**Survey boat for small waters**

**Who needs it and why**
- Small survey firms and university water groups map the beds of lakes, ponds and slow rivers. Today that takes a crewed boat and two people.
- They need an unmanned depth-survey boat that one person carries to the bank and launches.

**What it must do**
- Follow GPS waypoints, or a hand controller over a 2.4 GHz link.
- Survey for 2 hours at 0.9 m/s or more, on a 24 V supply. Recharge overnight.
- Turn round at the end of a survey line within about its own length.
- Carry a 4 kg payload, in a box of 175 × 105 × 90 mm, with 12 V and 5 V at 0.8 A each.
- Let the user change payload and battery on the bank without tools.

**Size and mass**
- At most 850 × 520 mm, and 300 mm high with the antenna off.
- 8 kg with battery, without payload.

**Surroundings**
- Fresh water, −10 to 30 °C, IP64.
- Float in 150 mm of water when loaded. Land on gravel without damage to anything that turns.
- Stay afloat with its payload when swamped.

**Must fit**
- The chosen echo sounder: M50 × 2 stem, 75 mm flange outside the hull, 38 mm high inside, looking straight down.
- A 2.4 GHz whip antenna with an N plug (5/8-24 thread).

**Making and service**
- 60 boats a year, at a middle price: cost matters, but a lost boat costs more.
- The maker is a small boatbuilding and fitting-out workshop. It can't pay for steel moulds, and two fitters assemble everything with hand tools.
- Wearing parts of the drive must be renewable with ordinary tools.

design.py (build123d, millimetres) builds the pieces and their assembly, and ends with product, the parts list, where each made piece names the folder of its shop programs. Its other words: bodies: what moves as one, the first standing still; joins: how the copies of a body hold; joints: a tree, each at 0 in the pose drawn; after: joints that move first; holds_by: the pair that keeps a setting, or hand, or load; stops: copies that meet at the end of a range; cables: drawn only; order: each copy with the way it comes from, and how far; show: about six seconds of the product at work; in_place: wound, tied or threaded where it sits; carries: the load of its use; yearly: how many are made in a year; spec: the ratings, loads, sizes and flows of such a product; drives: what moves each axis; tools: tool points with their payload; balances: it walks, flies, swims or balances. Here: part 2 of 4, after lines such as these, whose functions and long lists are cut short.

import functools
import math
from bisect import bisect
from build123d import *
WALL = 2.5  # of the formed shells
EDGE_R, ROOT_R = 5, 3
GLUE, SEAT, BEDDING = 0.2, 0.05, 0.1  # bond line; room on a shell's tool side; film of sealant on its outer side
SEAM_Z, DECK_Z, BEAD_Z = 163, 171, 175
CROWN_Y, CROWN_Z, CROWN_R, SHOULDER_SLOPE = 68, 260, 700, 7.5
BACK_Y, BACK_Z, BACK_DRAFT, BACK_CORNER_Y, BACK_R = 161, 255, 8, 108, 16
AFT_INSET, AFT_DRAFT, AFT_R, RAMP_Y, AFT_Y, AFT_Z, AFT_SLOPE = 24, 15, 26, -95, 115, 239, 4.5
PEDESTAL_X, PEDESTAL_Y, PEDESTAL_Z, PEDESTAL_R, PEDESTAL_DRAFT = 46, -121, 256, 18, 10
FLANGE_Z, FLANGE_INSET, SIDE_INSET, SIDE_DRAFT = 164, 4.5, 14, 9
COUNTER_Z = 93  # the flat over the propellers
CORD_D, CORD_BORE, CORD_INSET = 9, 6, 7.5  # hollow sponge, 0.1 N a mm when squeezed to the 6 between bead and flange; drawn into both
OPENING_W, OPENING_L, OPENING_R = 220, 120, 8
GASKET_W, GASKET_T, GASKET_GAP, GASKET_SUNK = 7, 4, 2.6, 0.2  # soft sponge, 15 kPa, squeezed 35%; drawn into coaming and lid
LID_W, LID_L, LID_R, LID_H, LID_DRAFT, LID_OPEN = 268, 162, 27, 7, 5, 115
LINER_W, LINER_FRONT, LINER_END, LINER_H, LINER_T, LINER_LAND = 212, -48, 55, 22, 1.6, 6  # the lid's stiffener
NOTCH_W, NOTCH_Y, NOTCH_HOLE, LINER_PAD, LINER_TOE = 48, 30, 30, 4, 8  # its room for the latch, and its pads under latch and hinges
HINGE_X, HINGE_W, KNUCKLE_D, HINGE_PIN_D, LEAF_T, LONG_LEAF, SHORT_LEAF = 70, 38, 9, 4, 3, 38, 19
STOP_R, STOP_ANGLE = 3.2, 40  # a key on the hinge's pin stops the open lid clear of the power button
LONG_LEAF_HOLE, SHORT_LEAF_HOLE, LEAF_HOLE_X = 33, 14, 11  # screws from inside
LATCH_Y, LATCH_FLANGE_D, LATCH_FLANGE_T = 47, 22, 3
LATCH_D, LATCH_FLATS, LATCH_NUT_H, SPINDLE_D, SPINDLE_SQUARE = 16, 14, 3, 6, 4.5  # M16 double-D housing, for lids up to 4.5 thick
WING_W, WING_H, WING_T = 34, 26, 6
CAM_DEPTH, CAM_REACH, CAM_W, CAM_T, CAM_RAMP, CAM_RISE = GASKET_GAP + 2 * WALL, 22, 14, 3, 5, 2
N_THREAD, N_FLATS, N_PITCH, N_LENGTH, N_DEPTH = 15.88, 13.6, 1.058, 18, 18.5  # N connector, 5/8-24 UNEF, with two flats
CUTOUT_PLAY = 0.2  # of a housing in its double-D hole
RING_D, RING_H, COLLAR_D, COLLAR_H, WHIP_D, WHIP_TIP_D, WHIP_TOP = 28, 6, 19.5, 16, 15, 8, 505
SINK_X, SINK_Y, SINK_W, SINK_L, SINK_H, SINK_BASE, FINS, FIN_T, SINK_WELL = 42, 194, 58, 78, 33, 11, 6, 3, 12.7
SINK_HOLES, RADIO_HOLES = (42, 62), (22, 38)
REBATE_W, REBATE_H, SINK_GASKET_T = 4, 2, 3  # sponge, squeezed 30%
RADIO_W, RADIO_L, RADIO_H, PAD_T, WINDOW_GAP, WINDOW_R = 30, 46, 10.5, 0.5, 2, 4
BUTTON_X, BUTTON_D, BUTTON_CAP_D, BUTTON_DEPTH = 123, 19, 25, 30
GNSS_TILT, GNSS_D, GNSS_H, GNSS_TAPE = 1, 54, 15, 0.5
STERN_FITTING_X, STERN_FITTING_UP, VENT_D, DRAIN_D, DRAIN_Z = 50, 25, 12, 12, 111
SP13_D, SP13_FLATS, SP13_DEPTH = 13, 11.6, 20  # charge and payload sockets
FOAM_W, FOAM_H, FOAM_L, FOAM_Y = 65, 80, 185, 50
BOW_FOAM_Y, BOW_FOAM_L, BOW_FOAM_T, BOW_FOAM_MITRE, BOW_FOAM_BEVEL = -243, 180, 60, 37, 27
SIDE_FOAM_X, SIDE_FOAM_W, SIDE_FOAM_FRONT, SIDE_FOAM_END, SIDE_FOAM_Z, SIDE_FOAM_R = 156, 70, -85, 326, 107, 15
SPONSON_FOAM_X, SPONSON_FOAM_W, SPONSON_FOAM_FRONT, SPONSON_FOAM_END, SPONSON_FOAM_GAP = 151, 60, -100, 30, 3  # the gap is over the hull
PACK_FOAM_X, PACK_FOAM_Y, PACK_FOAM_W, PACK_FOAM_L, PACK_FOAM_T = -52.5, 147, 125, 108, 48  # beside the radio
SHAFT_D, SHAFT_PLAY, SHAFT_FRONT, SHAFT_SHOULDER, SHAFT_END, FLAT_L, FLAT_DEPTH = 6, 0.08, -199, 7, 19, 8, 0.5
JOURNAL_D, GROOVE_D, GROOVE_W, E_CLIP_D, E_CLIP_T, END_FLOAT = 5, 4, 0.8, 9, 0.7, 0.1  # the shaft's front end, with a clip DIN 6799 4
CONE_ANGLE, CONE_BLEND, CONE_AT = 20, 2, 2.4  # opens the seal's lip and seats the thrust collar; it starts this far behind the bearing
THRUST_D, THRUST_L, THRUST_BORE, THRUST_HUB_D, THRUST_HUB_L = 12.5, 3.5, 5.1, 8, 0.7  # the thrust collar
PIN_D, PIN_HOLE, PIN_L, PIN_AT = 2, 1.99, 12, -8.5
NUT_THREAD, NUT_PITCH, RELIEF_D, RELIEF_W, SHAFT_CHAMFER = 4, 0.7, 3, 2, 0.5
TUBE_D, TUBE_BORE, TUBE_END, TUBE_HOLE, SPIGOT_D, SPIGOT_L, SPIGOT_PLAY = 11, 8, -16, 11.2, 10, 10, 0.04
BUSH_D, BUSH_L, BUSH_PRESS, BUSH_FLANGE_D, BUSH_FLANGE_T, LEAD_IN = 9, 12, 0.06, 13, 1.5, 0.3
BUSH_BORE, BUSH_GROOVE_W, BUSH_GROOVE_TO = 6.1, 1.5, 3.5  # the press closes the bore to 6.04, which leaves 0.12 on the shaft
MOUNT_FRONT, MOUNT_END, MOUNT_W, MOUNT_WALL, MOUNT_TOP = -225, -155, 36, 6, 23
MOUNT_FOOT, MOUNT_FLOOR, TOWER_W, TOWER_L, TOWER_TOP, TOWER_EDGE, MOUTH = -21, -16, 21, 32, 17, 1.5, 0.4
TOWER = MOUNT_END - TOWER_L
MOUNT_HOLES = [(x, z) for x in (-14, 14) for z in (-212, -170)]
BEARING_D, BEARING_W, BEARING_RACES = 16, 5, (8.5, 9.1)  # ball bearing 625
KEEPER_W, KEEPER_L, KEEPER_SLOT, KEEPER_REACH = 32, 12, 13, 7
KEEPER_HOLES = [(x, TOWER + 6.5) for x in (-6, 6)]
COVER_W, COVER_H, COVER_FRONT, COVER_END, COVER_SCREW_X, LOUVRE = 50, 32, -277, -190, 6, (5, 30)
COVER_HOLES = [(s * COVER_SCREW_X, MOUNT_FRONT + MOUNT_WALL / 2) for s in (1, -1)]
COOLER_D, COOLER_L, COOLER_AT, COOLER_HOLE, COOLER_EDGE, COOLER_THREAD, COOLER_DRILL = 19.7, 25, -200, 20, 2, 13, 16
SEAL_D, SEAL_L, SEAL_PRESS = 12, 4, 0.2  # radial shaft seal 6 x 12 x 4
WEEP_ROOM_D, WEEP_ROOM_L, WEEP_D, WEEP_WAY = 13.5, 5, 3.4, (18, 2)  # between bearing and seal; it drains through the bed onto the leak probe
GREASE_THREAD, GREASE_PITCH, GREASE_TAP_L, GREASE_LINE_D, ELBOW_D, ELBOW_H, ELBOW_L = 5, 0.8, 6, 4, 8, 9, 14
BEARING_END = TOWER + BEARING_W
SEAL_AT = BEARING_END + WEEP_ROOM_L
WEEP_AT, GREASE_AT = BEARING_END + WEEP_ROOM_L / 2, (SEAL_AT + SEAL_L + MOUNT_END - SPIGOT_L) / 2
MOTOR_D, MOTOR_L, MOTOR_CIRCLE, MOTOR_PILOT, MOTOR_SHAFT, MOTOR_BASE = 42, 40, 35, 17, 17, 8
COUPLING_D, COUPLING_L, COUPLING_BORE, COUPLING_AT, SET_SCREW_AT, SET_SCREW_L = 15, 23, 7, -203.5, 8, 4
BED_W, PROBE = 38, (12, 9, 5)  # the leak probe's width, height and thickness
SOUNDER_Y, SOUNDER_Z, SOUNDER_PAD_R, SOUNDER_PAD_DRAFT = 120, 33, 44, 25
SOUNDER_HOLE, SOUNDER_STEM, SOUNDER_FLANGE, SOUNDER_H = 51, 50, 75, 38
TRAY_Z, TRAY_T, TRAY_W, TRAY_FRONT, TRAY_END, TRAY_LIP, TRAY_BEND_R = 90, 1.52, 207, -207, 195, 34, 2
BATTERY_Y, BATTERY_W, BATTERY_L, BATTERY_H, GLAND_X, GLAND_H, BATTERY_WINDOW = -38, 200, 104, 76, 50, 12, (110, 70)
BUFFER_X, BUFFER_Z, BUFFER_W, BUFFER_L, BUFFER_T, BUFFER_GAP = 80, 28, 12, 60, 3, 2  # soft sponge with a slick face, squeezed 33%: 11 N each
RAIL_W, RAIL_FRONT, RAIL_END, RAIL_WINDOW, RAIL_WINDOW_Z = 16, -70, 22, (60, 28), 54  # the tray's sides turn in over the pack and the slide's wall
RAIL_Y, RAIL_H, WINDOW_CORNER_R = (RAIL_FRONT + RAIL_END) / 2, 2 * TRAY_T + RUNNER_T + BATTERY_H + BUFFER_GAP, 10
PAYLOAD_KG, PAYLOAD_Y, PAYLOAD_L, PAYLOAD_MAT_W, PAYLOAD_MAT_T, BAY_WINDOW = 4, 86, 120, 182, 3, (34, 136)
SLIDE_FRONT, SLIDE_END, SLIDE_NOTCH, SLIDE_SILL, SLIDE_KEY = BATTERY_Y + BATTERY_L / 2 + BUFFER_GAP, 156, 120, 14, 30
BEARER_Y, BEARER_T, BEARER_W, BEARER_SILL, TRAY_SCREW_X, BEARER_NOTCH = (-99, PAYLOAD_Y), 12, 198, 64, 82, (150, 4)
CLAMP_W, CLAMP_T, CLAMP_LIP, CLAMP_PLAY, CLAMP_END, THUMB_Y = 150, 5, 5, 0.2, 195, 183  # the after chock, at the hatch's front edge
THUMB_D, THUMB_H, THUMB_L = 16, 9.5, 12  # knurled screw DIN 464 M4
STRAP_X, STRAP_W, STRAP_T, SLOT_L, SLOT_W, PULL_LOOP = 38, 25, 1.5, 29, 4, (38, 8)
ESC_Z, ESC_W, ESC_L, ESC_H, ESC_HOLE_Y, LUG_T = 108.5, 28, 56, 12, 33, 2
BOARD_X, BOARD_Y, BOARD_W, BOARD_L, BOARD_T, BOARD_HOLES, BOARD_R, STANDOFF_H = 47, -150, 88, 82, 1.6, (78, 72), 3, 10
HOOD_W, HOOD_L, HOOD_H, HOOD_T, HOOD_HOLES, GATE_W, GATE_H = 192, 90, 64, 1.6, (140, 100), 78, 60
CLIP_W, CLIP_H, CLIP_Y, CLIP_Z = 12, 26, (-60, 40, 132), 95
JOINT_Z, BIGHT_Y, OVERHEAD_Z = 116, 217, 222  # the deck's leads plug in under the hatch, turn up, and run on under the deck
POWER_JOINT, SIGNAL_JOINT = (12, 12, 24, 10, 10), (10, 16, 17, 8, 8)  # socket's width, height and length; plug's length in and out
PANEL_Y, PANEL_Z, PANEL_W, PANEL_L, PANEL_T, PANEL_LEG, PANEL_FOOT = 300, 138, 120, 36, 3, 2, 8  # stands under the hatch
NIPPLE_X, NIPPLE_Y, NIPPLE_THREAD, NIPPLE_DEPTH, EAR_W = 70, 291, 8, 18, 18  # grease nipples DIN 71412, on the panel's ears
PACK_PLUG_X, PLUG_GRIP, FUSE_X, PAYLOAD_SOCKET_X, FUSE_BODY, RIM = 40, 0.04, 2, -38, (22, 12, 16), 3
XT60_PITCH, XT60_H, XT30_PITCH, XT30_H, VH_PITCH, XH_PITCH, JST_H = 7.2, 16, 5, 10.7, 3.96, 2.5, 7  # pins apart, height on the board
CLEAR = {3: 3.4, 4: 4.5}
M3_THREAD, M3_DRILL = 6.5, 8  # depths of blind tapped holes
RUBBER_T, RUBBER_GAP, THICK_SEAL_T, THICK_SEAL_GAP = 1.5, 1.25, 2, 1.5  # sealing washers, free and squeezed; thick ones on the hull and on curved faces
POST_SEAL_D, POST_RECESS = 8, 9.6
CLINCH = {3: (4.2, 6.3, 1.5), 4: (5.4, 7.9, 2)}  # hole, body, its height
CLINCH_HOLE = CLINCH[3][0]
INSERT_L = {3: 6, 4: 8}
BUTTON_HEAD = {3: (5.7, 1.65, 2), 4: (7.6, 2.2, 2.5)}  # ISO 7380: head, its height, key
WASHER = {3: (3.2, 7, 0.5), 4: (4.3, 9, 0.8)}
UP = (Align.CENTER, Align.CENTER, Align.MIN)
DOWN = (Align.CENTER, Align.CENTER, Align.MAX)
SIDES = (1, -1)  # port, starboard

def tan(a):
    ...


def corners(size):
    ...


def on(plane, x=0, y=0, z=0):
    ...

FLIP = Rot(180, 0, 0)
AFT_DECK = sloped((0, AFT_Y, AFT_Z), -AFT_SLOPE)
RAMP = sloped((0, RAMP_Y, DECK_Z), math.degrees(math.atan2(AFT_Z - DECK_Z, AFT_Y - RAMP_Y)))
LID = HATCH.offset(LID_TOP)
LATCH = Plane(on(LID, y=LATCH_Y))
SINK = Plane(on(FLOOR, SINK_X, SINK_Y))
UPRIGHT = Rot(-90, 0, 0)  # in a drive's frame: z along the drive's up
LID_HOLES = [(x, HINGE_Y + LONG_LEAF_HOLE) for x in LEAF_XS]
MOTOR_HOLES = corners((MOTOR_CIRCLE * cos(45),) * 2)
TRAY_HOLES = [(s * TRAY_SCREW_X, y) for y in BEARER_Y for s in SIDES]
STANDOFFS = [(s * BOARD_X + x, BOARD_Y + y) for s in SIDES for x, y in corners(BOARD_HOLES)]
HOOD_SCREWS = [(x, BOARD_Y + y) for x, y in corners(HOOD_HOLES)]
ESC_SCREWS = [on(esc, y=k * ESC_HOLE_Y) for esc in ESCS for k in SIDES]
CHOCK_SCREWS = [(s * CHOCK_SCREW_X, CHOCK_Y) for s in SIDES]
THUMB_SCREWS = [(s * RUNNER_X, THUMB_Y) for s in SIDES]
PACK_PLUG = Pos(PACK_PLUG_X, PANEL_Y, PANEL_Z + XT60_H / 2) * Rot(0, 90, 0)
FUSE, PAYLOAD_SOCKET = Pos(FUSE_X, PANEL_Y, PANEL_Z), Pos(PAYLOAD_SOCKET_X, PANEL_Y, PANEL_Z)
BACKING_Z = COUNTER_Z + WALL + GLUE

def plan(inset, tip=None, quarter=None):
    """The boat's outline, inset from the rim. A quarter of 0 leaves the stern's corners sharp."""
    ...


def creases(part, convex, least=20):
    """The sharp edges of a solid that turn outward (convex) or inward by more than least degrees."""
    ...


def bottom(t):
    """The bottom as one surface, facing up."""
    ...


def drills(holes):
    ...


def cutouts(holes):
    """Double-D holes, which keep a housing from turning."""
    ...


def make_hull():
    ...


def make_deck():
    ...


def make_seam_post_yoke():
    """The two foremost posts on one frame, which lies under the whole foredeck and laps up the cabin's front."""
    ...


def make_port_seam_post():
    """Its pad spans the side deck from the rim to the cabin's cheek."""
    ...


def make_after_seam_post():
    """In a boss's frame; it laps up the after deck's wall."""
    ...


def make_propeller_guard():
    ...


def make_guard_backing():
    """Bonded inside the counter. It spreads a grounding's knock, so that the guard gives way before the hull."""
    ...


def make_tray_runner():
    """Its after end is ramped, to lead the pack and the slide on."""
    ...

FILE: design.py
def make_socket_panel():
    """A bridge on the counter, under the hatch. It carries the pack's plug, the main fuse, the payload's socket and the stern tubes' grease nipples."""
    with BuildPart() as p:
        with BuildSketch(Plane.YZ):
            with Locations((PANEL_Y, PANEL_Z)):
                Rectangle(PANEL_L, PANEL_Z - BEARER_SILL, align=(Align.CENTER, Align.MAX))
            with Locations((PANEL_Y, (PANEL_Z - PANEL_T + BACKING_Z + PANEL_LEG) / 2)):
                RectangleRounded(PANEL_L - 2 * PANEL_LEG, PANEL_Z - PANEL_T - BACKING_Z - PANEL_LEG, PANEL_LEG, mode=Mode.SUBTRACT)
            with Locations((PANEL_Y, COUNTER_Z)):
                Rectangle(PANEL_L - 2 * PANEL_FOOT, PANEL_Z - BEARER_SILL, mode=Mode.SUBTRACT)
        extrude(amount=PANEL_W / 2, both=True)
        with BuildSketch(Plane.XZ.offset(-PANEL_Y)):
            with Locations((0, BEARER_SILL)):
                RectangleRounded(PANEL_W - 5 * PANEL_FOOT, 2 * (PANEL_Z - BEARER_SILL - 4 * PANEL_T), 2 * EDGE_R)
        extrude(amount=PANEL_L, both=True, mode=Mode.SUBTRACT)
        split(bisect_by=Pos(0, 0, GLUE) * bottom(WALL), keep=Keep.TOP)
        with BuildSketch(Plane.XY.offset(PANEL_Z)):
            with Locations((0, NIPPLE_Y)):
                SlotCenterToCenter(2 * NIPPLE_X, EAR_W)
                with GridLocations(2 * NIPPLE_X, 0, 2, 1):
                    Circle((NIPPLE_THREAD + 2 * CUTOUT_PLAY) / 2, mode=Mode.SUBTRACT)
        extrude(amount=-PANEL_T)
        with Locations(PACK_PLUG):
            add(xt60(XT60_H + CUTOUT_PLAY, XT60_H / 2 + CUTOUT_PLAY, 0, XT60_H), mode=Mode.SUBTRACT)
        with Locations(FUSE):
            Box(*(size + CUTOUT_PLAY for size in FUSE_BODY), mode=Mode.SUBTRACT)
        add(cutouts([(PAYLOAD_SOCKET, SP13_D, SP13_FLATS)]), mode=Mode.SUBTRACT)
    return p.part


def make_lid_stiffener():
    """Bonded under the lid, it makes a closed box that carries the one latch's pull out to the gasket's corners."""
    length, side = LINER_END - LINER_FRONT, (LINER_W - NOTCH_W) / 2
    cells = [((s * (LINER_W - side) / 2, LINER_FRONT + length / 2), side, length) for s in SIDES]
    cells.append(((0, (LINER_FRONT + NOTCH_Y) / 2), NOTCH_W + 2 * LINER_T, NOTCH_Y - LINER_FRONT))
    with BuildPart() as p:
        with BuildSketch():
            with Locations((0, LINER_FRONT + length / 2)):
                RectangleRounded(LINER_W, length, EDGE_R)
        extrude(amount=-LINER_H)
        with BuildSketch():
            with Locations((0, LINER_FRONT)):
                RectangleRounded(LINER_W, 2 * LINER_TOE, EDGE_R)
            with Locations(*LID_HOLES):
                Circle(WASHER[3][1] / 2 + 1, mode=Mode.SUBTRACT)
        extrude(amount=-LINER_PAD)
        with BuildSketch(Plane.XY.offset(-LINER_PAD)):
            with Locations((0, NOTCH_Y + NOTCH_W / 2)):
                RectangleRounded(NOTCH_W, NOTCH_W, ROOT_R)
        extrude(amount=-LINER_H, mode=Mode.SUBTRACT)
        with Locations((0, LATCH_Y)):
            Hole(NOTCH_HOLE / 2)
        for depth, floor, inset in ((LINER_T, LINER_H - LINER_T, LINER_T), (0, LINER_T, LINER_LAND)):
            with BuildSketch(Plane.XY.offset(-depth)):
                for middle, width, reach in cells:
                    with Locations(middle):
                        RectangleRounded(width - 2 * inset, reach - 2 * inset, EDGE_R - LINER_T)
            extrude(amount=depth - floor, mode=Mode.SUBTRACT)
        with Locations(*(middle for middle, _, _ in cells)):
            Hole(2)
    return p.part


def make_splash_hood():
    """Over both boards. The leads pass through gates that are open below, so it goes on after them."""
    with BuildPart() as p:
        with BuildSketch():
            RectangleRounded(HOOD_W, HOOD_L, EDGE_R)
        extrude(amount=HOOD_H)
        fillet(p.faces().sort_by(Axis.Z)[-1].edges(), ROOT_R)
        with BuildSketch():
            with Locations(*corners(HOOD_HOLES)):
                RectangleRounded(9, HOOD_HOLES[1] - HOOD_L + 2, 2)
        extrude(amount=LUG_T)
        with BuildPart(mode=Mode.SUBTRACT) as room:
            with BuildSketch():
                RectangleRounded(HOOD_W - 2 * HOOD_T, HOOD_L - 2 * HOOD_T, EDGE_R - HOOD_T)
            extrude(amount=HOOD_H - HOOD_T)
            fillet(room.faces().sort_by(Axis.Z)[-1].edges(), ROOT_R - HOOD_T)
        with BuildSketch(Plane.YZ):
            RectangleRounded(GATE_W, 2 * GATE_H, EDGE_R)
        extrude(amount=HOOD_W, both=True, mode=Mode.SUBTRACT)
        with Locations(*corners(HOOD_HOLES)):
            Hole(CLEAR[3] / 2)
    return p.part


# ---------------------------------------------------------------- machined pieces
def make_motor_mount():
    """One bore line centres the motor's pilot, the thrust bearing, the shaft seal and the stern tube. Every seat has a lead-in.
    Grease comes in just behind the seal, at the tube's highest point; what passes the seal leaves by the weep hole, short of the bearing."""
    bore = [(MOTOR_PILOT, MOUNT_FRONT), (BEARING_D, TOWER), (WEEP_ROOM_D, BEARING_END), (SEAL_D, SEAL_AT), (SPIGOT_D, SEAL_AT + SEAL_L)]
    with BuildPart() as p:
        with Locations((0, MOUNT_FOOT, TOWER)):
            Box(TOWER_W, TOWER_TOP - MOUNT_FOOT, TOWER_L, align=(Align.CENTER, Align.MIN, Align.MIN))
        chamfer(p.edges().filter_by(Axis.X).group_by(Axis.Y)[-1].sort_by(Axis.Z)[0], TOWER_EDGE)
        with Locations((0, MOUNT_FOOT, MOUNT_FRONT)):
            Box(MOUNT_W, MOUNT_FLOOR - MOUNT_FOOT, MOUNT_END - MOUNT_FRONT, align=(Align.CENTER, Align.MIN, Align.MIN))
            Box(MOUNT_W, MOUNT_TOP - MOUNT_FOOT, MOUNT_WALL, align=(Align.CENTER, Align.MIN, Align.MIN))
        for (d, start), end in zip(bore, [start for _, start in bore[1:]] + [MOUNT_END]):
            with Locations((0, 0, start)):
                Cylinder(d / 2, end - start, align=UP, mode=Mode.SUBTRACT)
        mouths = [(d / 2, z) for d, z in [*bore[:2], (SEAL_D, SEAL_AT), (SPIGOT_D, MOUNT_END)]]
        chamfer(p.edges().filter_by(GeomType.CIRCLE).filter_by(lambda e: (round(e.radius, 2), round(e.arc_center.Z, 2)) in mouths), MOUTH)
        with Locations(*((x, y, MOUNT_FRONT) for x, y in MOTOR_HOLES)):
            Cylinder(CLEAR[3] / 2, MOUNT_WALL, align=UP, mode=Mode.SUBTRACT)
        for d, holes in ((CLEAR[3], MOUNT_HOLES), (CLEAR[4], [(0, COOLER_AT)])):
            with Locations(*(Pos(x, MOUNT_FLOOR, z) * UPRIGHT for x, z in holes)):
                Cylinder(d / 2, MOUNT_FLOOR - MOUNT_FOOT, align=DOWN, mode=Mode.SUBTRACT)
        with Locations(*(Pos(x, MOUNT_TOP, z) * UPRIGHT for x, z in COVER_HOLES), *(Pos(x, TOWER_TOP, z) * UPRIGHT for x, z in KEEPER_HOLES)):
            Cylinder(1.5, M3_THREAD, align=DOWN, mode=Mode.SUBTRACT)
            Cylinder(1.25, M3_DRILL, align=DOWN, mode=Mode.SUBTRACT)
        with Locations(Pos(0, TOWER_TOP, GREASE_AT) * UPRIGHT):
            Cylinder(GREASE_THREAD / 2, GREASE_TAP_L, align=DOWN, mode=Mode.SUBTRACT)
            Cylinder((GREASE_THREAD - GREASE_PITCH) / 2, TOWER_TOP, align=DOWN, mode=Mode.SUBTRACT)
        with Locations(Pos(0, 0, WEEP_AT) * UPRIGHT):
            Cylinder(WEEP_D / 2, -MOUNT_FOOT, align=DOWN, mode=Mode.SUBTRACT)
    return p.part


def make_cooling_plug():
    """Screwed under the motor's mount with heat paste, and bonded through bed, hull and skid: it leads the motor's heat into the water."""
    with BuildPart() as p:
        Cylinder(COOLER_D / 2, COOLER_L, align=DOWN)
        chamfer(p.edges().sort_by(Axis.Z)[0], COOLER_EDGE)
        chamfer(p.edges().sort_by(Axis.Z)[-1], LEAD_IN)
        Cylinder(2, COOLER_THREAD, align=DOWN, mode=Mode.SUBTRACT)
        Cylinder(1.65, COOLER_DRILL, align=DOWN, mode=Mode.SUBTRACT)
    return p.part


def make_stern_tube():
    """Filled with soft waterproof grease (NLGI 00, 4 ml), which oils the seal's lip and the bush and keeps the water out. z = 0 is its front end."""
    length = TUBE_END - MOUNT_END + SPIGOT_L
    with BuildPart() as p:
        Cylinder((SPIGOT_D - SPIGOT_PLAY) / 2, SPIGOT_L, align=UP)
        with Locations((0, 0, SPIGOT_L)):
            Cylinder(TUBE_D / 2, length - SPIGOT_L, align=UP)
        Hole(TUBE_BORE / 2)
        with Locations((0, 0, length)):
            Cylinder(BUSH_D / 2, BUSH_L + 1, align=DOWN, mode=Mode.SUBTRACT)
        ends = p.edges().filter_by(GeomType.CIRCLE).group_by(Axis.Z)
        chamfer([ends[0].sort_by(SortBy.RADIUS)[-1], *ends[-1]], LEAD_IN)
    return p.part


def make_shaft_bush():
    """Its groove spreads the grease along the bore, and lets air and spent grease out, so that filling can't blow the seal.
    With propeller and pin off, it is drawn out of the tube by its flange. z = 0 is the tube's end."""
    with BuildPart() as p:
        Cylinder((BUSH_D + BUSH_PRESS) / 2, BUSH_L, align=DOWN)
        Cylinder(BUSH_FLANGE_D / 2, BUSH_FLANGE_T, align=UP)
        Hole(BUSH_BORE / 2)
        ends = p.edges().filter_by(GeomType.CIRCLE).group_by(Axis.Z)
        chamfer(ends[0] + ends[-1], LEAD_IN)
        Box(BUSH_GROOVE_TO, BUSH_GROOVE_W, 2 * BUSH_L, align=(Align.MIN, Align.CENTER, Align.CENTER), mode=Mode.SUBTRACT)
    return p.part


def cone_station(d):
    """How far behind the bearing the shaft's cone has this diameter."""
    return CONE_AT + (d - JOURNAL_D) / 2 / tan(CONE_ANGLE)


def make_thrust_collar():
    """It seats on the shaft's cone and pushes the bearing's inner ring; its rim flings a leak off to the weep hole. z = 0 is the bearing's face."""
    mouth = JOURNAL_D / 2 + (THRUST_L - CONE_AT) * tan(CONE_ANGLE)
    with BuildPart() as p:
        with BuildSketch(Plane.XZ):
            Polygon((THRUST_BORE / 2, 0), (THRUST_HUB_D / 2, 0), (THRUST_HUB_D / 2, THRUST_HUB_L), (THRUST_D / 2, THRUST_HUB_L), (THRUST_D / 2, THRUST_L),
                    (mouth, THRUST_L), (THRUST_BORE / 2, cone_station(THRUST_BORE)), align=None)
        revolve(axis=Axis.Z)
        chamfer(p.edges().group_by(Axis.Z)[-1].sort_by(SortBy.RADIUS)[-1], LEAD_IN)
    return p.part


def make_propeller_shaft():
    """It goes in from aft: journal, groove and flat pass inside the seal's lip, and the ground cone then opens it.
    That cone pushes the thrust collar when going ahead, and the clip pulls the bearing when going astern."""
    r, journal, groove, neck, stud, c = (SHAFT_D - SHAFT_PLAY) / 2, JOURNAL_D / 2, GROOVE_D / 2, RELIEF_D / 2, NUT_THREAD / 2, SHAFT_CHAMFER
    clip, crest = TOWER - END_FLOAT, (r, BEARING_END + cone_station(2 * r))
    with BuildPart() as p:
        with BuildSketch(Plane.XZ) as section:
            Polygon((0, SHAFT_FRONT), (journal - c, SHAFT_FRONT), (journal, SHAFT_FRONT + c), (journal, clip - GROOVE_W), (groove, clip - GROOVE_W),
                    (groove, clip), (journal, clip), (journal, BEARING_END + CONE_AT), crest, (r, SHAFT_SHOULDER), (neck, SHAFT_SHOULDER),
                    (neck, SHAFT_SHOULDER + RELIEF_W), (stud, SHAFT_SHOULDER + RELIEF_W), (stud, SHAFT_END - c), (stud - c, SHAFT_END),
                    (0, SHAFT_END), align=None)
            fillet(section.vertices().sort_by_distance(crest)[0], CONE_BLEND)
        revolve(axis=Axis.Z)
        with Locations((0, journal - FLAT_DEPTH, SHAFT_FRONT)):
            Box(JOURNAL_D, 1, FLAT_L, align=(Align.CENTER, Align.MIN, Align.MIN), mode=Mode.SUBTRACT)
        with Locations(Pos(0, 0, PIN_AT) * UPRIGHT):
            Cylinder(PIN_HOLE / 2, 2 * SHAFT_D, mode=Mode.SUBTRACT)
    return p.part


def finned_bar():
    pitch = (SINK_W - FIN_T) / (FINS - 1)
    with BuildPart() as p:
        Box(SINK_W, SINK_L, SINK_H, align=UP)
        with Locations((0, 0, SINK_BASE)), GridLocations(pitch, 0, FINS - 1, 1):
            Box(pitch - FIN_T, SINK_L, SINK_H, align=UP, mode=Mode.SUBTRACT)
    return p.part


def sink_seat():
    return RectangleRounded(SINK_W - 2 * REBATE_W, SINK_L - 2 * REBATE_W, ROOT_R, mode=Mode.PRIVATE)


def make_heat_sink():
    """Its seat is screwed hard onto the deck; the gasket lies in the rebate, outside all the screws."""
    with BuildPart() as p:
        add(finned_bar())
        with BuildSketch():
            Rectangle(SINK_W, SINK_L)
            add(sink_seat(), mode=Mode.SUBTRACT)
        extrude(amount=REBATE_H, mode=Mode.SUBTRACT)
        with Locations((0, 0, SINK_BASE)):
            Cylinder(SINK_WELL / 2, SINK_H, align=UP, mode=Mode.SUBTRACT)
        with Locations(*corners(SINK_HOLES), *corners(RADIO_HOLES)):
            Cylinder(1.5, M3_THREAD, align=UP, mode=Mode.SUBTRACT)
            Cylinder(1.25, M3_DRILL, align=UP, mode=Mode.SUBTRACT)
    return p.part


# ---------------------------------------------------------------- cut pieces
def tray_cutouts():
    """Lightening holes: middle, width, length."""
    return [((0, BATTERY_Y), *BATTERY_WINDOW), *(((s * STRAP_X, PAYLOAD_Y), *BAY_WINDOW) for s in SIDES), *(((s * BOARD_X, BOARD_Y), 60, 60) for s in SIDES)]


def channel(width, height, front, end):
    """Sheet with both sides bent up."""
    with BuildPart() as p:
        with BuildSketch(Plane.XZ.offset(-end)) as section:
            Rectangle(width, height, align=(Align.CENTER, Align.MIN))
            fillet(section.vertices().group_by(Axis.Y)[0], TRAY_BEND_R + TRAY_T)
            with Locations((0, TRAY_T + height)):
                RectangleRounded(width - 2 * TRAY_T, 2 * height, TRAY_BEND_R, mode=Mode.SUBTRACT)
        extrude(amount=end - front)
        fillet(p.edges().filter_by(Axis.X).group_by(Axis.Z)[-1], ROOT_R)
    return p.part


def make_coupling_guard():
    """Over the motor's bell and the coupling. Drawn open side up; y is the station."""
    with BuildPart() as p:
        add(channel(COVER_W, COVER_H, COVER_FRONT, COVER_END))
        with BuildSketch():
            with Locations(*COVER_HOLES):
                Circle(CLEAR[3] / 2)
            with Locations((0, MOUNT_FRONT - (MOTOR_BASE + MOTOR_L) / 2)), GridLocations(2 * LOUVRE[0], 0, 3, 1):
                SlotOverall(*LOUVRE[::-1], rotation=90)
        extrude(amount=TRAY_T, mode=Mode.SUBTRACT)
    return p.part


def make_bearing_keeper():
    """Its fork is pushed against the bearing's outer ring, then screwed down on the tower; it also shuts the coupling guard's after end.
    Drawn fork up; y is the station."""
    front, axis = TOWER - TRAY_T, TOWER_TOP + TRAY_T
    with BuildPart() as p:
        with BuildSketch(Plane.YZ) as section:
            with Locations((front, 0)):
                Rectangle(TRAY_T + KEEPER_L, axis + KEEPER_REACH, align=Align.MIN)
            fillet(section.vertices().group_by(Axis.Y)[0].sort_by(Axis.X)[0], TRAY_BEND_R + TRAY_T)
            with Locations((TOWER, TRAY_T)):
                RectangleRounded(2 * TOWER_L, 2 * axis, TRAY_BEND_R, align=Align.MIN, mode=Mode.SUBTRACT)
        extrude(amount=KEEPER_W / 2, both=True)
        with BuildSketch(Plane.XZ.offset(-TOWER)):
            SlotCenterPoint((0, axis + KEEPER_REACH), (0, axis), KEEPER_SLOT)
        extrude(amount=TRAY_T, mode=Mode.SUBTRACT)
        with Locations(*((x, z, TRAY_T) for x, z in KEEPER_HOLES)):
            Hole(CLEAR[3] / 2)
    return p.part


def make_tray():
    """Its sides guide the pack and the payload's slide in from the hatch, and keep the leads outside them. Two rails turn in over the pack and hold it down."""
    with BuildPart() as p:
        add(channel(TRAY_W, TRAY_LIP, TRAY_FRONT, TRAY_END))
        with BuildSketch(Plane.XZ.offset(-RAIL_END)):
            with Locations((0, RAIL_H / 2)):
                RectangleRounded(TRAY_W, RAIL_H, TRAY_BEND_R + TRAY_T)
                RectangleRounded(TRAY_W - 2 * TRAY_T, RAIL_H - 2 * TRAY_T, TRAY_BEND_R, mode=Mode.SUBTRACT)
            with Locations((0, RAIL_H)):
                Rectangle(TRAY_W - 2 * RAIL_W, 4 * TRAY_T, mode=Mode.SUBTRACT)
        extrude(amount=RAIL_END - RAIL_FRONT)
        fillet(p.edges().filter_by(Axis.Z).group_by(Axis.Z)[-1], ROOT_R)
        fillet(p.edges().filter_by(Axis.X).filter_by_position(Axis.Z, TRAY_LIP - 1, TRAY_LIP + 1).filter_by_position(Axis.Y, RAIL_FRONT - 1, RAIL_END + 1), ROOT_R)
        with BuildSketch(Plane.YZ):
            with Locations((RAIL_Y, RAIL_WINDOW_Z)):
                RectangleRounded(*RAIL_WINDOW, WINDOW_CORNER_R)
        extrude(amount=TRAY_W, both=True, mode=Mode.SUBTRACT)
        with BuildSketch():
            for middle, width, length in tray_cutouts():
                with Locations(middle):
                    RectangleRounded(width, length, WINDOW_CORNER_R)
            with Locations(*TRAY_HOLES):
                Circle(CLEAR[4] / 2)
            with Locations(*STANDOFFS, *HOOD_SCREWS, *CHOCK_SCREWS):
                Circle(CLINCH_HOLE / 2)
            with Locations(*THUMB_SCREWS):
                Circle(CLINCH[4][0] / 2)
        extrude(amount=TRAY_T, mode=Mode.SUBTRACT)
        add(drills([(Pos(0, 0, -TRAY_Z) * place, CLINCH_HOLE, 4 * TRAY_T) for place in ESC_SCREWS]), mode=Mode.SUBTRACT)
    return p.part


def make_payload_slide():
    """The payload is strapped onto it ashore. Tilted in through the hatch, it pushes the pack home, and the horns of its wall go under the tray's rails."""
    with BuildPart() as p:
        with BuildSketch(Plane.YZ) as section:
            with Locations((SLIDE_FRONT, 0)):
                Rectangle(SLIDE_END - SLIDE_FRONT, BATTERY_H, align=Align.MIN)
            fillet(section.vertices().group_by(Axis.Y)[0].sort_by(Axis.X)[0], TRAY_BEND_R + TRAY_T)
            with Locations((SLIDE_FRONT + TRAY_T, TRAY_T)):
                RectangleRounded(2 * SLIDE_END, 2 * BATTERY_H, TRAY_BEND_R, align=Align.MIN, mode=Mode.SUBTRACT)
        extrude(amount=BATTERY_W / 2, both=True)
        with BuildSketch(Plane.XZ.offset(-SLIDE_FRONT)):
            with Locations((0, BATTERY_H)):
                RectangleRounded(SLIDE_NOTCH, 2 * (BATTERY_H - SLIDE_SILL), WINDOW_CORNER_R)
        extrude(amount=-TRAY_T, mode=Mode.SUBTRACT)
        fillet(p.edges().filter_by(Axis.Y).group_by(Axis.Z)[-1] + p.edges().filter_by(Axis.Z).group_by(Axis.Y)[-1], ROOT_R)
        with BuildSketch():
            with Locations((0, PAYLOAD_Y)), GridLocations(2 * STRAP_X, PAYLOAD_L, 2, 2):
                SlotOverall(SLOT_L, SLOT_W)
            with Locations((0, SLIDE_END)):
                RectangleRounded(SLIDE_KEY, 2 * (CLAMP_LIP + 1), 1)
        extrude(amount=TRAY_T, mode=Mode.SUBTRACT)
    return p.part


def make_hatch_gasket():
    with BuildPart() as p:
        with BuildSketch():
            RectangleRounded(OPENING_W + 2 + 2 * GASKET_W, OPENING_L + 2 + 2 * GASKET_W, OPENING_R + 1 + GASKET_W)
            RectangleRounded(OPENING_W + 2, OPENING_L + 2, OPENING_R + 1, mode=Mode.SUBTRACT)
        extrude(amount=GASKET_T)
    return p.part


def make_sink_gasket():
    with BuildPart() as p:
        with BuildSketch():
            RectangleRounded(SINK_W, SINK_L, 1)
            add(sink_seat(), mode=Mode.SUBTRACT)
        extrude(amount=SINK_GASKET_T)
    return p.part


def make_battery_buffer():
    with BuildPart() as p:
        with BuildSketch():
            RectangleRounded(BUFFER_W, BUFFER_L, ROOT_R)
        extrude(amount=BUFFER_T)
    return p.part


def make_payload_mat():
    with BuildPart() as p:
        with BuildSketch():
            RectangleRounded(PAYLOAD_MAT_W, PAYLOAD_L - SLOT_W, EDGE_R)
        extrude(amount=PAYLOAD_MAT_T)
    return p.part


def make_flotation_block():
    with BuildPart() as p:
        Box(FOAM_W, FOAM_L, FOAM_H)
    return p.part


def make_bow_flotation_block():
    """Its ends are sawn to follow the bow."""
    with BuildPart() as p:
        Box(FOAM_W, 2 * BOW_FOAM_L, BOW_FOAM_T)
        for s in SIDES:
            split(bisect_by=Plane((0, s * BOW_FOAM_L / 2, 0), z_dir=(-tan(BOW_FOAM_BEVEL), s, -tan(BOW_FOAM_MITRE))), keep=Keep.BOTTOM)
    return p.part


def board():
    with BuildPart() as p:
        with BuildSketch():
            RectangleRounded(BOARD_W, BOARD_L, BOARD_R)
            with Locations(*corners(BOARD_HOLES)):
                Circle(1.6, mode=Mode.SUBTRACT)
        extrude(amount=BOARD_T)
    return p.part


def make_power_board():
    return board()


def make_control_board():
    return board()


# ---------------------------------------------------------------- bought units
def turned(*profile):
    """A solid of revolution about z through (radius, z) corners."""
    with BuildPart() as p:
        with BuildSketch(Plane.XZ):
            Polygon(*profile, align=None)
        revolve(axis=Axis.Z)
    return p.part


def ring(bore, outside, height):
    with BuildPart() as p:
        Cylinder(outside / 2, height, align=UP)
        Hole(bore / 2)
    return p.part


def nut(d, across, height):
    with BuildPart() as p:
        with BuildSketch():
            RegularPolygon(across / 2, 6, major_radius=False)
            Circle(d / 2, mode=Mode.SUBTRACT)
        extrude(amount=height)
    return p.part


def make_motor_stator():
    """z = 0 is the mounting face; the two ball bearings are in its hub."""
    with BuildPart() as p:
        Cylinder(MOTOR_D / 2, MOTOR_BASE, align=DOWN)
        Cylinder((MOTOR_PILOT - SPIGOT_PLAY) / 2, 2, align=UP)
        Cylinder(7, MOTOR_L - 4, align=DOWN)
        with BuildSketch(Plane.XY.offset(-MOTOR_BASE - 4)):
            Circle(17.5)
            with PolarLocations(15, 12):
                Rectangle(8, 2, mode=Mode.SUBTRACT)
        extrude(amount=-20)
        Hole(JOURNAL_D / 2 + 0.03)
        with Locations(*MOTOR_HOLES):
            Hole(1.5, 6)
    return p.part


def make_motor_rotor():
    r, bell = MOTOR_D / 2, -MOTOR_BASE - 1
    with BuildPart() as p:
        add(turned((0, -MOTOR_L), (r - 1, -MOTOR_L), (r, 1 - MOTOR_L), (r, bell), (r - 3, bell), (r - 3, 3.9 - MOTOR_L),
                   (JOURNAL_D / 2, 3.9 - MOTOR_L), (JOURNAL_D / 2, MOTOR_SHAFT), (0, MOTOR_SHAFT)))
        with Locations((0, 0, -MOTOR_L)), PolarLocations(12.5, 5):
            Cylinder(4, 4, align=UP, mode=Mode.SUBTRACT)
        with Locations((0, JOURNAL_D / 2 - FLAT_DEPTH, MOTOR_SHAFT)):
            Box(JOURNAL_D, 1, FLAT_L, align=(Align.CENTER, Align.MIN, Align.MAX), mode=Mode.SUBTRACT)
    return p.part


def make_coupling():
    """Two hubs on a sliding disc. It takes a little offset and end float, and so passes no thrust to the motor."""
    half, r, bore = COUPLING_L / 2, COUPLING_D / 2, JOURNAL_D / 2
    floor = half - COUPLING_BORE
    hub = [(r - 0.5, floor - 1), (r, floor - 1), (r, half - 0.5), (r - 0.5, half), (bore, half), (bore, floor), (0, floor)]
    with BuildPart() as p:
        add(turned(*((x, -z) for x, z in hub[::-1]), *hub))
        with Locations(*(Pos(0, 0, s * SET_SCREW_AT) * UPRIGHT for s in SIDES)):
            Cylinder(1.5, COUPLING_D, align=UP, mode=Mode.SUBTRACT)
    return p.part


def make_shaft_clip():
    with BuildPart() as p:
        add(ring(GROOVE_D, E_CLIP_D, E_CLIP_T))
        Box(E_CLIP_D, 0.8 * GROOVE_D, E_CLIP_T, align=(Align.MIN, Align.CENTER, Align.MIN), mode=Mode.SUBTRACT)
    return p.part


def make_leak_probe():
    """Two bare pins on its lower edge."""
    with BuildPart() as p:
        Box(*PROBE, align=UP)
        with Locations(Pos(0, -PROBE[1] / 2, PROBE[2] / 2) * UPRIGHT), GridLocations(4, 0, 2, 1):
            Cylinder(0.6, 1, align=DOWN)
    return p.part


def make_shaft_seal():
    lip, r = SHAFT_D / 2 - 0.2, (SEAL_D + SEAL_PRESS) / 2
    return turned((lip + 0.6, 0), (r, 0), (r, SEAL_L), (r - 1, SEAL_L), (r - 1, 1), (lip + 1.4, 1), (lip + 1.4, SEAL_L - 0.5), (lip, SEAL_L - 0.5), (lip, SEAL_L - 1.5))


def make_grease_elbow():
    """It swivels on its hexagon; the line plugs in from -y."""
    with BuildPart() as p:
        Cylinder(GREASE_THREAD / 2, GREASE_TAP_L - 2, align=DOWN)
        with BuildSketch():
            RegularPolygon(ELBOW_D / 2, 6, major_radius=False)
        extrude(amount=ELBOW_H - ELBOW_D / 2 - 1)
        Cylinder(ELBOW_D / 2 - 1, ELBOW_H, align=UP)
        with Locations((0, ELBOW_D / 2, ELBOW_H)):
            Cylinder(ELBOW_D / 2, ELBOW_L + ELBOW_D / 2, align=UP, rotation=(90, 0, 0))
    return p.part


def make_grease_nipple():
    """A ball in its head keeps the grease in; the line plugs in from below."""
    r = NIPPLE_THREAD / 2
    with BuildPart() as p:
        with BuildSketch():
            RegularPolygon(r + 1.5, 6, major_radius=False)
        extrude(amount=3)
        add(turned((0, -NIPPLE_DEPTH), (r - 0.6, -NIPPLE_DEPTH), (r - 0.6, -10), (r, -10), (r, 3), (2.4, 5), (2.4, 7), (3.25, 8), (3.25, 9), (2, 11), (0, 11)))
    return p.part

def make_seam_cord():
    path = plan(CORD_INSET).wire()
    with BuildPart() as p:
        with BuildSketch(Plane(path @ 0, z_dir=path % 0)):
            Circle(CORD_D / 2)
            Circle(CORD_BORE / 2, mode=Mode.SUBTRACT)
        sweep(path=path)
    return p.part


def knuckles(count):
    with BuildPart() as p:
        with GridLocations(2 * HINGE_W / 5, 0, count, 1):
            Cylinder(KNUCKLE_D / 2, HINGE_W / 5 - 0.3, rotation=(0, 90, 0))
    return p.part


def hinge_leaf(count, reach, hole):
    """A leaf toward +y or -y, centred on the pin, with count knuckles and two tapped holes."""
    with BuildPart() as p:
        with BuildSketch() as outline:
            with Locations((0, reach / 2)):
                Rectangle(HINGE_W, abs(reach))
            fillet(outline.vertices().filter_by(lambda v: abs(v.Y) > 1), ROOT_R)
            Rectangle(HINGE_W, KNUCKLE_D + 1, mode=Mode.SUBTRACT)
            with GridLocations(2 * HINGE_W / 5, 0, count, 1), Locations((0, reach / 4)):
                Rectangle(HINGE_W / 5 - 0.3, abs(reach) / 2)
            with Locations(*((s * LEAF_HOLE_X, hole) for s in SIDES)):
                Circle(1.5, mode=Mode.SUBTRACT)
        extrude(amount=LEAF_T / 2, both=True)
        add(knuckles(count))
    return p.part


def sector(radius, length, start, span):
    """A slice about the hinge's pin; start is measured from +y toward +z."""
    with BuildPart() as p:
        with BuildSketch(Plane.XY.rotated((start, 0, 0))):
            Rectangle(length, radius, align=(Align.CENTER, Align.MIN))
        revolve(axis=Axis.X, revolution_arc=span)
    return p.part


def make_hinge_deck_leaf():
    with BuildPart() as p:
        add(hinge_leaf(3, -SHORT_LEAF, -SHORT_LEAF_HOLE))
        Cylinder(HINGE_PIN_D / 2, HINGE_W - 1, rotation=(0, 90, 0))
        add(sector(STOP_R, HINGE_W - 2, -STOP_ANGLE / 2, STOP_ANGLE))
    return p.part


def make_hinge_lid_leaf():
    key = 90 + BACK_DRAFT + AFT_SLOPE
    with BuildPart() as p:
        add(hinge_leaf(2, LONG_LEAF, LONG_LEAF_HOLE))
        Cylinder(HINGE_PIN_D / 2 + 0.03, HINGE_W, rotation=(0, 90, 0), mode=Mode.SUBTRACT)
        add(sector(STOP_R + 0.1, HINGE_W, key - STOP_ANGLE / 2 - LID_OPEN, LID_OPEN + STOP_ANGLE + 10), mode=Mode.SUBTRACT)
    return p.part


def flatted(housing, d, flats, start, end):
    """A housing with two flats along its thread, between those heights."""
    with BuildPart() as p:
        add(housing)
        with Locations((0, 0, start)), GridLocations(flats + d, 0, 2, 1):
            Box(d, d, end - start, align=UP, mode=Mode.SUBTRACT)
    return p.part


def make_latch_body():
    bore, r, end = SPINDLE_D / 2 + 0.04, LATCH_FLANGE_D / 2, 0.1 - CAM_DEPTH
    return flatted(turned((bore, end), (LATCH_D / 2, end), (LATCH_D / 2, RUBBER_GAP), (r, RUBBER_GAP), (r, LATCH_FLANGE_T - 1), (r - 2, LATCH_FLANGE_T), (bore, LATCH_FLANGE_T)),
                   LATCH_D, LATCH_FLATS, end, RUBBER_GAP)


def make_latch_knob():
    neck, half = LATCH_FLANGE_T + 0.1, WING_W / 2
    with BuildPart() as p:
        with BuildSketch(Plane.XZ) as wing:
            Polygon((0, neck + 2), (4, neck + 2), (half, neck + 8), (half, WING_H - 1), (7, WING_H - 1), (6, WING_H - 4), (0, WING_H - 4), align=None)
            fillet(wing.vertices().group_by(Axis.X)[-1], 4)
            mirror(about=Plane.YZ)
        extrude(amount=WING_T / 2, both=True)
        add(turned((0, -CAM_DEPTH), (SPINDLE_D / 2, -CAM_DEPTH), (SPINDLE_D / 2, neck), (5, neck), (5, WING_H - 1.5), (3.5, WING_H), (0, WING_H)))
        with Locations((0, 0, -CAM_DEPTH)):
            Box(SPINDLE_SQUARE, SPINDLE_SQUARE, CAM_T - 0.2, align=DOWN)
        with Locations((0, 0, -CAM_DEPTH - CAM_T)):
            Cylinder(1.5, 8, align=UP, mode=Mode.SUBTRACT)
    return p.part


def make_latch_cam():
    """The ramp round its tongue rides under the coaming's lip and draws the lid onto the gasket."""
    with BuildPart() as p:
        with BuildSketch(Plane.XY.offset(-CAM_RISE)) as tongue:
            with Locations((0, (CAM_REACH - CAM_W / 2) / 2)):
                SlotOverall(CAM_REACH + CAM_W / 2, CAM_W, rotation=90)
        extrude(amount=CAM_RISE - CAM_T)
        extrude(tongue.sketch, CAM_RISE, dir=(0, 0, 1), taper=math.degrees(math.atan2(CAM_RAMP, CAM_RISE)))
        Cylinder(SPINDLE_D - 1, CAM_T, align=DOWN)
        Box(SPINDLE_SQUARE + 0.05, SPINDLE_SQUARE + 0.05, CAM_T, align=DOWN, mode=Mode.SUBTRACT)
    return p.part


def make_antenna_socket():
    r = N_THREAD / 2
    flange = -WALL - RUBBER_GAP
    return flatted(turned((0, -N_DEPTH), (4, -N_DEPTH), (4, flange - 3), (11, flange - 3), (11, flange), (r, flange), (r, N_LENGTH - WALL),
                          (4.2, N_LENGTH - WALL), (4.2, 8), (0, 8)), N_THREAD, N_FLATS, flange, N_LENGTH)


def make_antenna_nut():
    with BuildPart() as p:
        add(ring(N_THREAD, RING_D, RING_H))
        chamfer(p.edges().filter_by(GeomType.CIRCLE).group_by(SortBy.RADIUS)[-1].sort_by(Axis.Z)[-1], 1)
        Box(RING_D, RING_D - 2, RING_H, align=UP, mode=Mode.INTERSECT)
    return p.part


def make_antenna_plug():
    r, floor = COLLAR_D / 2, N_LENGTH - WALL - RING_H - 0.5
    return turned((N_THREAD / 2, 0), (r, 0), (r, COLLAR_H), (0, COLLAR_H), (0, floor), (N_THREAD / 2, floor))


def make_antenna_whip():
    top = WHIP_TOP - PEDESTAL_Z - RING_H - 0.5 - COLLAR_H
    with BuildPart() as p:
        add(turned((0, 0), (COLLAR_D / 2 + 1, 0), (COLLAR_D / 2 + 1, 3.5), (WHIP_D / 2, 4.5), (WHIP_TIP_D / 2, top), (0, top)))
        fillet(p.faces().sort_by(Axis.Z)[-1].edges(), 3)
    return p.part


def make_power_button():
    r, cap = BUTTON_D / 2, BUTTON_CAP_D / 2
    return turned((0, -BUTTON_DEPTH), (r - 1.5, -BUTTON_DEPTH), (r - 1.5, -14), (r, -14), (r, 0), (cap, 0), (cap, 1.2), (cap - 1.5, 2.2),
                  (r, 2.2), (r, 1.6), (r - 0.6, 1.6), (r - 0.6, 2.4), (0, 2.4))


def sp13_socket():
    r = SP13_D / 2
    return flatted(turned((0, -SP13_DEPTH), (r - 1, -SP13_DEPTH), (r - 1, -10), (r, -10), (r, 0), (9.5, 0), (9.5, 2), (8, 2), (8, 3), (9, 3), (9, 13), (8, 14), (0, 14)),
                   SP13_D, SP13_FLATS, -10, 0)


def make_drain_plug():
    """A through-hull with a winged bung. Stood on its transom, the boat drains without wetting the boards."""
    with BuildPart() as p:
        add(turned((0, 0), (4, 0), (4, -9), (DRAIN_D / 2, -9), (DRAIN_D / 2, 0), (10, 0), (10, 2), (7, 2), (7, 5), (0, 5)))
        with Locations((0, 0, 5)):
            Box(13, 3, 6, align=UP)
    return p.part


def make_fuse_holder():
    """The fuse pulls out under the cap."""
    width, length, depth = FUSE_BODY
    with BuildPart() as p:
        Box(width, length, depth, align=DOWN)
        Box(width + 2 * RIM, length + 2 * RIM, LUG_T, align=UP)
        Box(width, length, 14, align=UP)
        fillet(p.faces().sort_by(Axis.Z)[-1].edges(), 2)
    return p.part


def make_side_flotation_block():
    """It fills the room under the after deck, outside the leads."""
    with BuildPart() as p:
        with Locations((0, SIDE_FOAM_FRONT, SIDE_FOAM_Z)):
            Box(SIDE_FOAM_W, SIDE_FOAM_END - SIDE_FOAM_FRONT, CROWN_Z - SIDE_FOAM_Z, align=(Align.CENTER, Align.MIN, Align.MIN))
        split(bisect_by=RAMP.offset(-WALL - SEAT), keep=Keep.BOTTOM)
        split(bisect_by=AFT_DECK.offset(-WALL - SEAT), keep=Keep.BOTTOM)
        fillet(p.edges().filter_by(Axis.X), 2 * SIDE_FOAM_R - 2)
        fillet(creases(p.part, True), SIDE_FOAM_R)
    return p.part


def sponson_block(side):
    """It hangs under the side block, ahead of the motor, and lifts off with the deck."""
    with BuildPart() as p:
        with Locations((side * SPONSON_FOAM_X, (SPONSON_FOAM_FRONT + SPONSON_FOAM_END) / 2, SIDE_FOAM_Z)):
            Box(SPONSON_FOAM_W, SPONSON_FOAM_END - SPONSON_FOAM_FRONT, SIDE_FOAM_Z, align=DOWN)
        split(bisect_by=Pos(0, 0, SPONSON_FOAM_GAP) * bottom(WALL), keep=Keep.TOP)
    return p.part


def make_port_sponson_block():
    return sponson_block(1)


def make_starboard_sponson_block():
    return sponson_block(-1)


def make_pack_flotation_block():
    with BuildPart() as p:
        Box(PACK_FOAM_W, PACK_FOAM_L, PACK_FOAM_T)
    return p.part


def make_vent():
    with BuildPart() as p:
        add(nut(4, 17, 3))
        add(turned((2, -10), (VENT_D / 2, -10), (VENT_D / 2, 3), (8, 3), (8, 6), (6, 7.5), (0, 7.5), (0, 5), (2, 5)))
    return p.part


def make_radio():
    """z = 0 is the face that gives off its heat."""
    with BuildPart() as p:
        with BuildSketch():
            RectangleRounded(RADIO_W, RADIO_L, ROOT_R)
            with Locations(*corners(RADIO_HOLES)):
                Circle(1.6, mode=Mode.SUBTRACT)
        extrude(amount=-RADIO_H)
        with Locations((0, -RADIO_L / 2, -RADIO_H + 3.5)):
            Cylinder(3, 2, rotation=(90, 0, 0))
        with Locations((0, RADIO_L / 2 - 5, -RADIO_H)):
            Box(12, 6, 6, align=DOWN)
    return p.part


def make_thermal_pad():
    with BuildPart() as p:
        with BuildSketch():
            RectangleRounded(RADIO_W, RADIO_L, ROOT_R)
            with Locations(*corners(RADIO_HOLES)):
                Circle(1.6, mode=Mode.SUBTRACT)
        extrude(amount=-PAD_T)
    return p.part


def make_gnss_receiver():
    with BuildPart() as p:
        Cylinder(GNSS_D / 2, GNSS_H, align=DOWN)
        fillet(p.edges().filter_by(GeomType.CIRCLE), 2)
    return p.part


def make_echo_sounder():
    r, flange = SOUNDER_STEM / 2, SOUNDER_FLANGE / 2
    return turned((0, -5), (flange - 5, -5), (flange, -1.5), (flange, 0), (r, 0), (r, SOUNDER_H - 8), (6, SOUNDER_H - 8), (5, SOUNDER_H), (0, SOUNDER_H))


def make_battery():
    with BuildPart() as p:
        Box(BATTERY_W, BATTERY_L, BATTERY_H, align=UP)
        fillet(p.edges(), 4)
        with Locations((GLAND_X, 0, BATTERY_H)):
            Box(12, 18, GLAND_H, align=(Align.MAX, Align.CENTER, Align.MIN))
    return p.part


def xt60(width, height, start, end):
    """The keyed shell of an XT60 plug, lying along x."""
    with BuildPart() as p:
        with BuildSketch(Plane.YZ.offset(start)) as shell:
            Rectangle(width, height)
            chamfer(shell.vertices().group_by(Axis.X)[0], height / 3)
        extrude(amount=end - start)
    return p.part


def make_battery_plug():
    with BuildPart() as p:
        add(xt60(16, 8, -XT60_H / 2, 0))
        add(xt60(14 + PLUG_GRIP, 6 + PLUG_GRIP, 0, XT60_H / 2))
    return p.part


def make_harness_plug():
    with BuildPart() as p:
        add(xt60(16, 8, 0, XT60_H))
        with Locations((XT60_H / 2, 0, 0)):
            Box(LUG_T, 16 + 4 * RIM, 8 + 2 * RIM, align=(Align.MAX, Align.CENTER, Align.CENTER))
        add(xt60(14, 6, 0, XT60_H / 2), mode=Mode.SUBTRACT)
    return p.part


def joint_socket(width, height, length, depth, _):
    """The keyed shell of a wire-to-wire socket. It lies on z = 0, and its mouth, at y = 0, faces aft."""
    with BuildPart() as p:
        Box(width, length, height, align=(Align.CENTER, Align.MAX, Align.MIN))
        add(joint_nose(width, height, depth), mode=Mode.SUBTRACT)
        with Locations((0, -3, height)):
            Box(3, 2, 1.4, align=UP)
    return p.part


def joint_nose(width, height, depth):
    with BuildPart() as p:
        with BuildSketch(Plane.XZ) as nose:
            with Locations((0, height / 2)):
                Rectangle(width - 3, height - 3)
            chamfer(nose.vertices().group_by(Axis.Y)[0], 1)
        extrude(amount=depth)
    return p.part


def joint_plug(width, height, _, depth, length):
    """Its latch hooks behind the socket's catch; a thumb on the tail lifts it."""
    with BuildPart() as p:
        add(joint_nose(width, height, depth))
        with Locations((0, 0, height / 2)):
            Box(width - 2, length, height - 2, align=(Align.CENTER, Align.MIN, Align.CENTER))
        with BuildSketch(Plane.YZ.offset(-2)):
            with Locations((0, height)):
                Polygon((4.5, -1), (6, -1), (6, 1.5), (10, 1.5), (10, 2.5), (-6, 2.5), (-6, 1.5), (-4.1, 0.8), (-4.1, 1.5), (4.5, 1.5), align=None)
        extrude(amount=4)
    return p.part


def girth(span, height):
    """The section of a strap's loop round what stands on the origin."""
    with BuildSketch() as s:
        with Locations((0, height / 2)):
            RectangleRounded(span + 2 * STRAP_T, height + 2 * STRAP_T, 0.5 + STRAP_T)
            RectangleRounded(span, height, 0.5, mode=Mode.SUBTRACT)
    return s.sketch


def make_battery_strap():
    """It stays on the pack. Its tail lies between the runners, under the slide, and ends in a loop under the hatch, by which the pack is drawn aft and lifted out."""
    start, end, (length, height) = BATTERY_L / 2 - STRAP_W, TRAY_END - BATTERY_Y, PULL_LOOP
    with BuildPart() as p:
        with BuildSketch(Plane.YZ):
            add(girth(BATTERY_L, BATTERY_H))
            with Locations((start, -2 * STRAP_T)):
                Rectangle(end + height - start, STRAP_T, align=Align.MIN)
            with Locations((end + 1 + length / 2, -STRAP_T - height / 2)):
                SlotOverall(length, height)
                SlotOverall(length - 2 * STRAP_T, height - 2 * STRAP_T, mode=Mode.SUBTRACT)
        extrude(amount=STRAP_W / 2, both=True)
    return p.part


def make_payload_strap():
    height = TRAY_T + PAYLOAD_MAT_T
    with BuildPart() as p:
        with BuildSketch(Plane.YZ):
            add(girth(PAYLOAD_L - SLOT_W, height))
            with Locations((0, height + 1.5 * STRAP_T)):
                Rectangle(PAYLOAD_L - 2 * SLOT_W, STRAP_T)
        extrude(amount=STRAP_W / 2, both=True)
    return p.part


def make_speed_controller():
    with BuildPart() as p:
        with BuildSketch():
            RectangleRounded(ESC_W, ESC_L, 2)
        extrude(amount=ESC_H)
        with Locations((0, 0, ESC_H)), GridLocations(5, 0, 5, 1):
            Box(2.5, ESC_L - 8, 3, align=DOWN, mode=Mode.SUBTRACT)
        with BuildSketch():
            SlotOverall(2 * ESC_HOLE_Y + 9, 9, rotation=90)
            with GridLocations(0, 2 * ESC_HOLE_Y, 1, 2):
                Circle(CLEAR[3] / 2, mode=Mode.SUBTRACT)
        extrude(amount=LUG_T)
    return p.part


def make_cable_clip():
    with BuildPart() as p:
        with BuildSketch(Plane.XZ):
            Rectangle(CLIP_W, CLIP_H)
            RectangleRounded(CLIP_W - 2, CLIP_H - 2, 1, mode=Mode.SUBTRACT)
            with Locations((0, CLIP_H / 2)):
                Rectangle(2, 4, mode=Mode.SUBTRACT)
        extrude(amount=5, both=True)
    return p.part


# ---------------------------------------------------------------- standard parts
def button_screw(d, length):
    head, height, key = BUTTON_HEAD[d]
    with BuildPart() as p:
        with BuildSketch(Plane.XZ):
            with BuildLine():
                Polyline((key * 0.62, height), (0, height), (0, -length), (d / 2 - 0.4, -length), (d / 2, 0.4 - length), (d / 2, 0), (head / 2, 0), (head / 2, 0.15 * height))
                RadiusArc((head / 2, 0.15 * height), (key * 0.62, height), -0.55 * head)
            make_face()
        revolve(axis=Axis.Z)
        with BuildSketch(Plane.XY.offset(height)):
            RegularPolygon(key / 2, 6, major_radius=False)
        extrude(amount=-0.6 * height, mode=Mode.SUBTRACT)
    return p.part


def make_set_screw():
    with BuildPart() as p:
        Cylinder(1.5, SET_SCREW_L, align=DOWN)
        chamfer(p.edges().sort_by(Axis.Z)[0], 0.4)
        with BuildSketch():
            RegularPolygon(0.75, 6, major_radius=False)
        extrude(amount=-1.5, mode=Mode.SUBTRACT)
    return p.part


def make_propeller_nut():
    with BuildPart() as p:
        add(nut(4, 7, 3.2))
        add(turned((2, 3.2), (3.3, 3.2), (2.8, 5), (2, 5)))
    return p.part


def make_drive_pin():
    with BuildPart() as p:
        Cylinder(PIN_D / 2, PIN_L, align=UP)
        chamfer(p.edges().filter_by(GeomType.CIRCLE), 0.2)
    return p.part


def insert(d):
    return turned((d / 2, 0), (d / 2, -INSERT_L[d]), ((d + 1) / 2, -INSERT_L[d]), ((d + 1) / 2, 0))


def clinch_nut(d):
    hole, body, height = CLINCH[d]
    return turned((d / 2, -0.9), (hole / 2, -0.9), (hole / 2, 0), (body / 2, 0), (body / 2, height), (d / 2, height))


def make_thumb_screw():
    r, rim = THUMB_D / 2, THUMB_H - 3.5
    return turned((0, -THUMB_L), (1.5, -THUMB_L), (2, 0.5 - THUMB_L), (2, 0), (r / 2, 0), (r / 2, rim), (r, rim), (r, THUMB_H - 0.4), (r - 0.4, THUMB_H), (0, THUMB_H))


def sealing_washer(bore, outside, free=RUBBER_T, squeezed=RUBBER_GAP):
    """It lies on z = 0, drawn into that face by as much as it is squeezed."""
    return turned((bore / 2, squeezed), (outside / 2, squeezed), (outside / 2, squeezed - free), (bore / 2, squeezed - free))


def inside(place, depth):
    """From a place on a shell's outer face to its inner face, with z pointing in."""
    return place * Pos(0, 0, -depth) * FLIP


def lifted(place, by):
    return place * Pos(0, 0, by)


if __name__ == "__main__":
    m3x6, m4x10, m3_washer, m4_washer, m4_insert = button_screw(3, 6), button_screw(4, 10), ring(*WASHER[3]), ring(*WASHER[4]), insert(4)
    m3x8, m3x10, m3x16, m3_insert, cover = button_screw(3, 8), button_screw(3, 10), button_screw(3, 16), insert(3), make_coupling_guard()
    guard, mount, tube, bush, shaft = make_propeller_guard(), make_motor_mount(), make_stern_tube(), make_shaft_bush(), make_propeller_shaft()
    stator, rotor, coupling, seal, set_screw = make_motor_stator(), make_motor_rotor(), make_coupling(), make_shaft_seal(), make_set_screw()
    inner_ring, outer_ring = ring(JOURNAL_D, BEARING_RACES[0], BEARING_W), ring(BEARING_RACES[1], BEARING_D, BEARING_W)
    keeper, shaft_clip, cooler, probe = make_bearing_keeper(), make_shaft_clip(), make_cooling_plug(), make_leak_probe()
    pin, propeller_nut, deck_leaf, lid_leaf = make_drive_pin(), make_propeller_nut(), make_hinge_deck_leaf(), make_hinge_lid_leaf()
    side_foam, payload_strap, esc, clip = make_side_flotation_block(), make_payload_strap(), make_speed_controller(), make_cable_clip()
    standoff, m3_clinch, m4_clinch, after_post = ring(3, CLINCH_HOLE, STANDOFF_H), clinch_nut(3), clinch_nut(4), make_after_seam_post()
    post_seal, backing, m4x16 = sealing_washer(4, POST_SEAL_D, THICK_SEAL_T, THICK_SEAL_GAP), make_guard_backing(), button_screw(4, 16)
    runner, buffer, thumb_screw, socket_nut = make_tray_runner(), make_battery_buffer(), make_thumb_screw(), nut(SP13_D, 17, 3)
    collar, elbow, nipple, nipple_nut = make_thrust_collar(), make_grease_elbow(), make_grease_nipple(), nut(NIPPLE_THREAD, 13, 4)
    power_joint, signal_joint = (Pos(s * (TRAY_W + joint[0]) / 2, TRAY_END, JOINT_Z - joint[1] / 2) for s, joint in zip(SIDES, (POWER_JOINT, SIGNAL_JOINT)))
    lid_holes = [on(LID, x, y) for x, y in LID_HOLES]
    radio = on(SINK, z=BEDDING - PAD_T)
    cam_end = on(LATCH, z=-CAM_DEPTH - CAM_T) * FLIP
    sounder = Pos(0, SOUNDER_Y, SOUNDER_Z)
    assembly = Compound(children=[
        Location() * make_hull(),  # Hull-1
        Location() * make_deck(),  # Deck-1
        Pos(0, 0, (BEAD_Z + FLANGE_Z) / 2) * make_seam_cord(),  # Seam seal cord-1
        Location() * make_seam_post_yoke(),  # Seam post yoke-1
        Location() * make_port_seam_post(),  # Port seam post-1
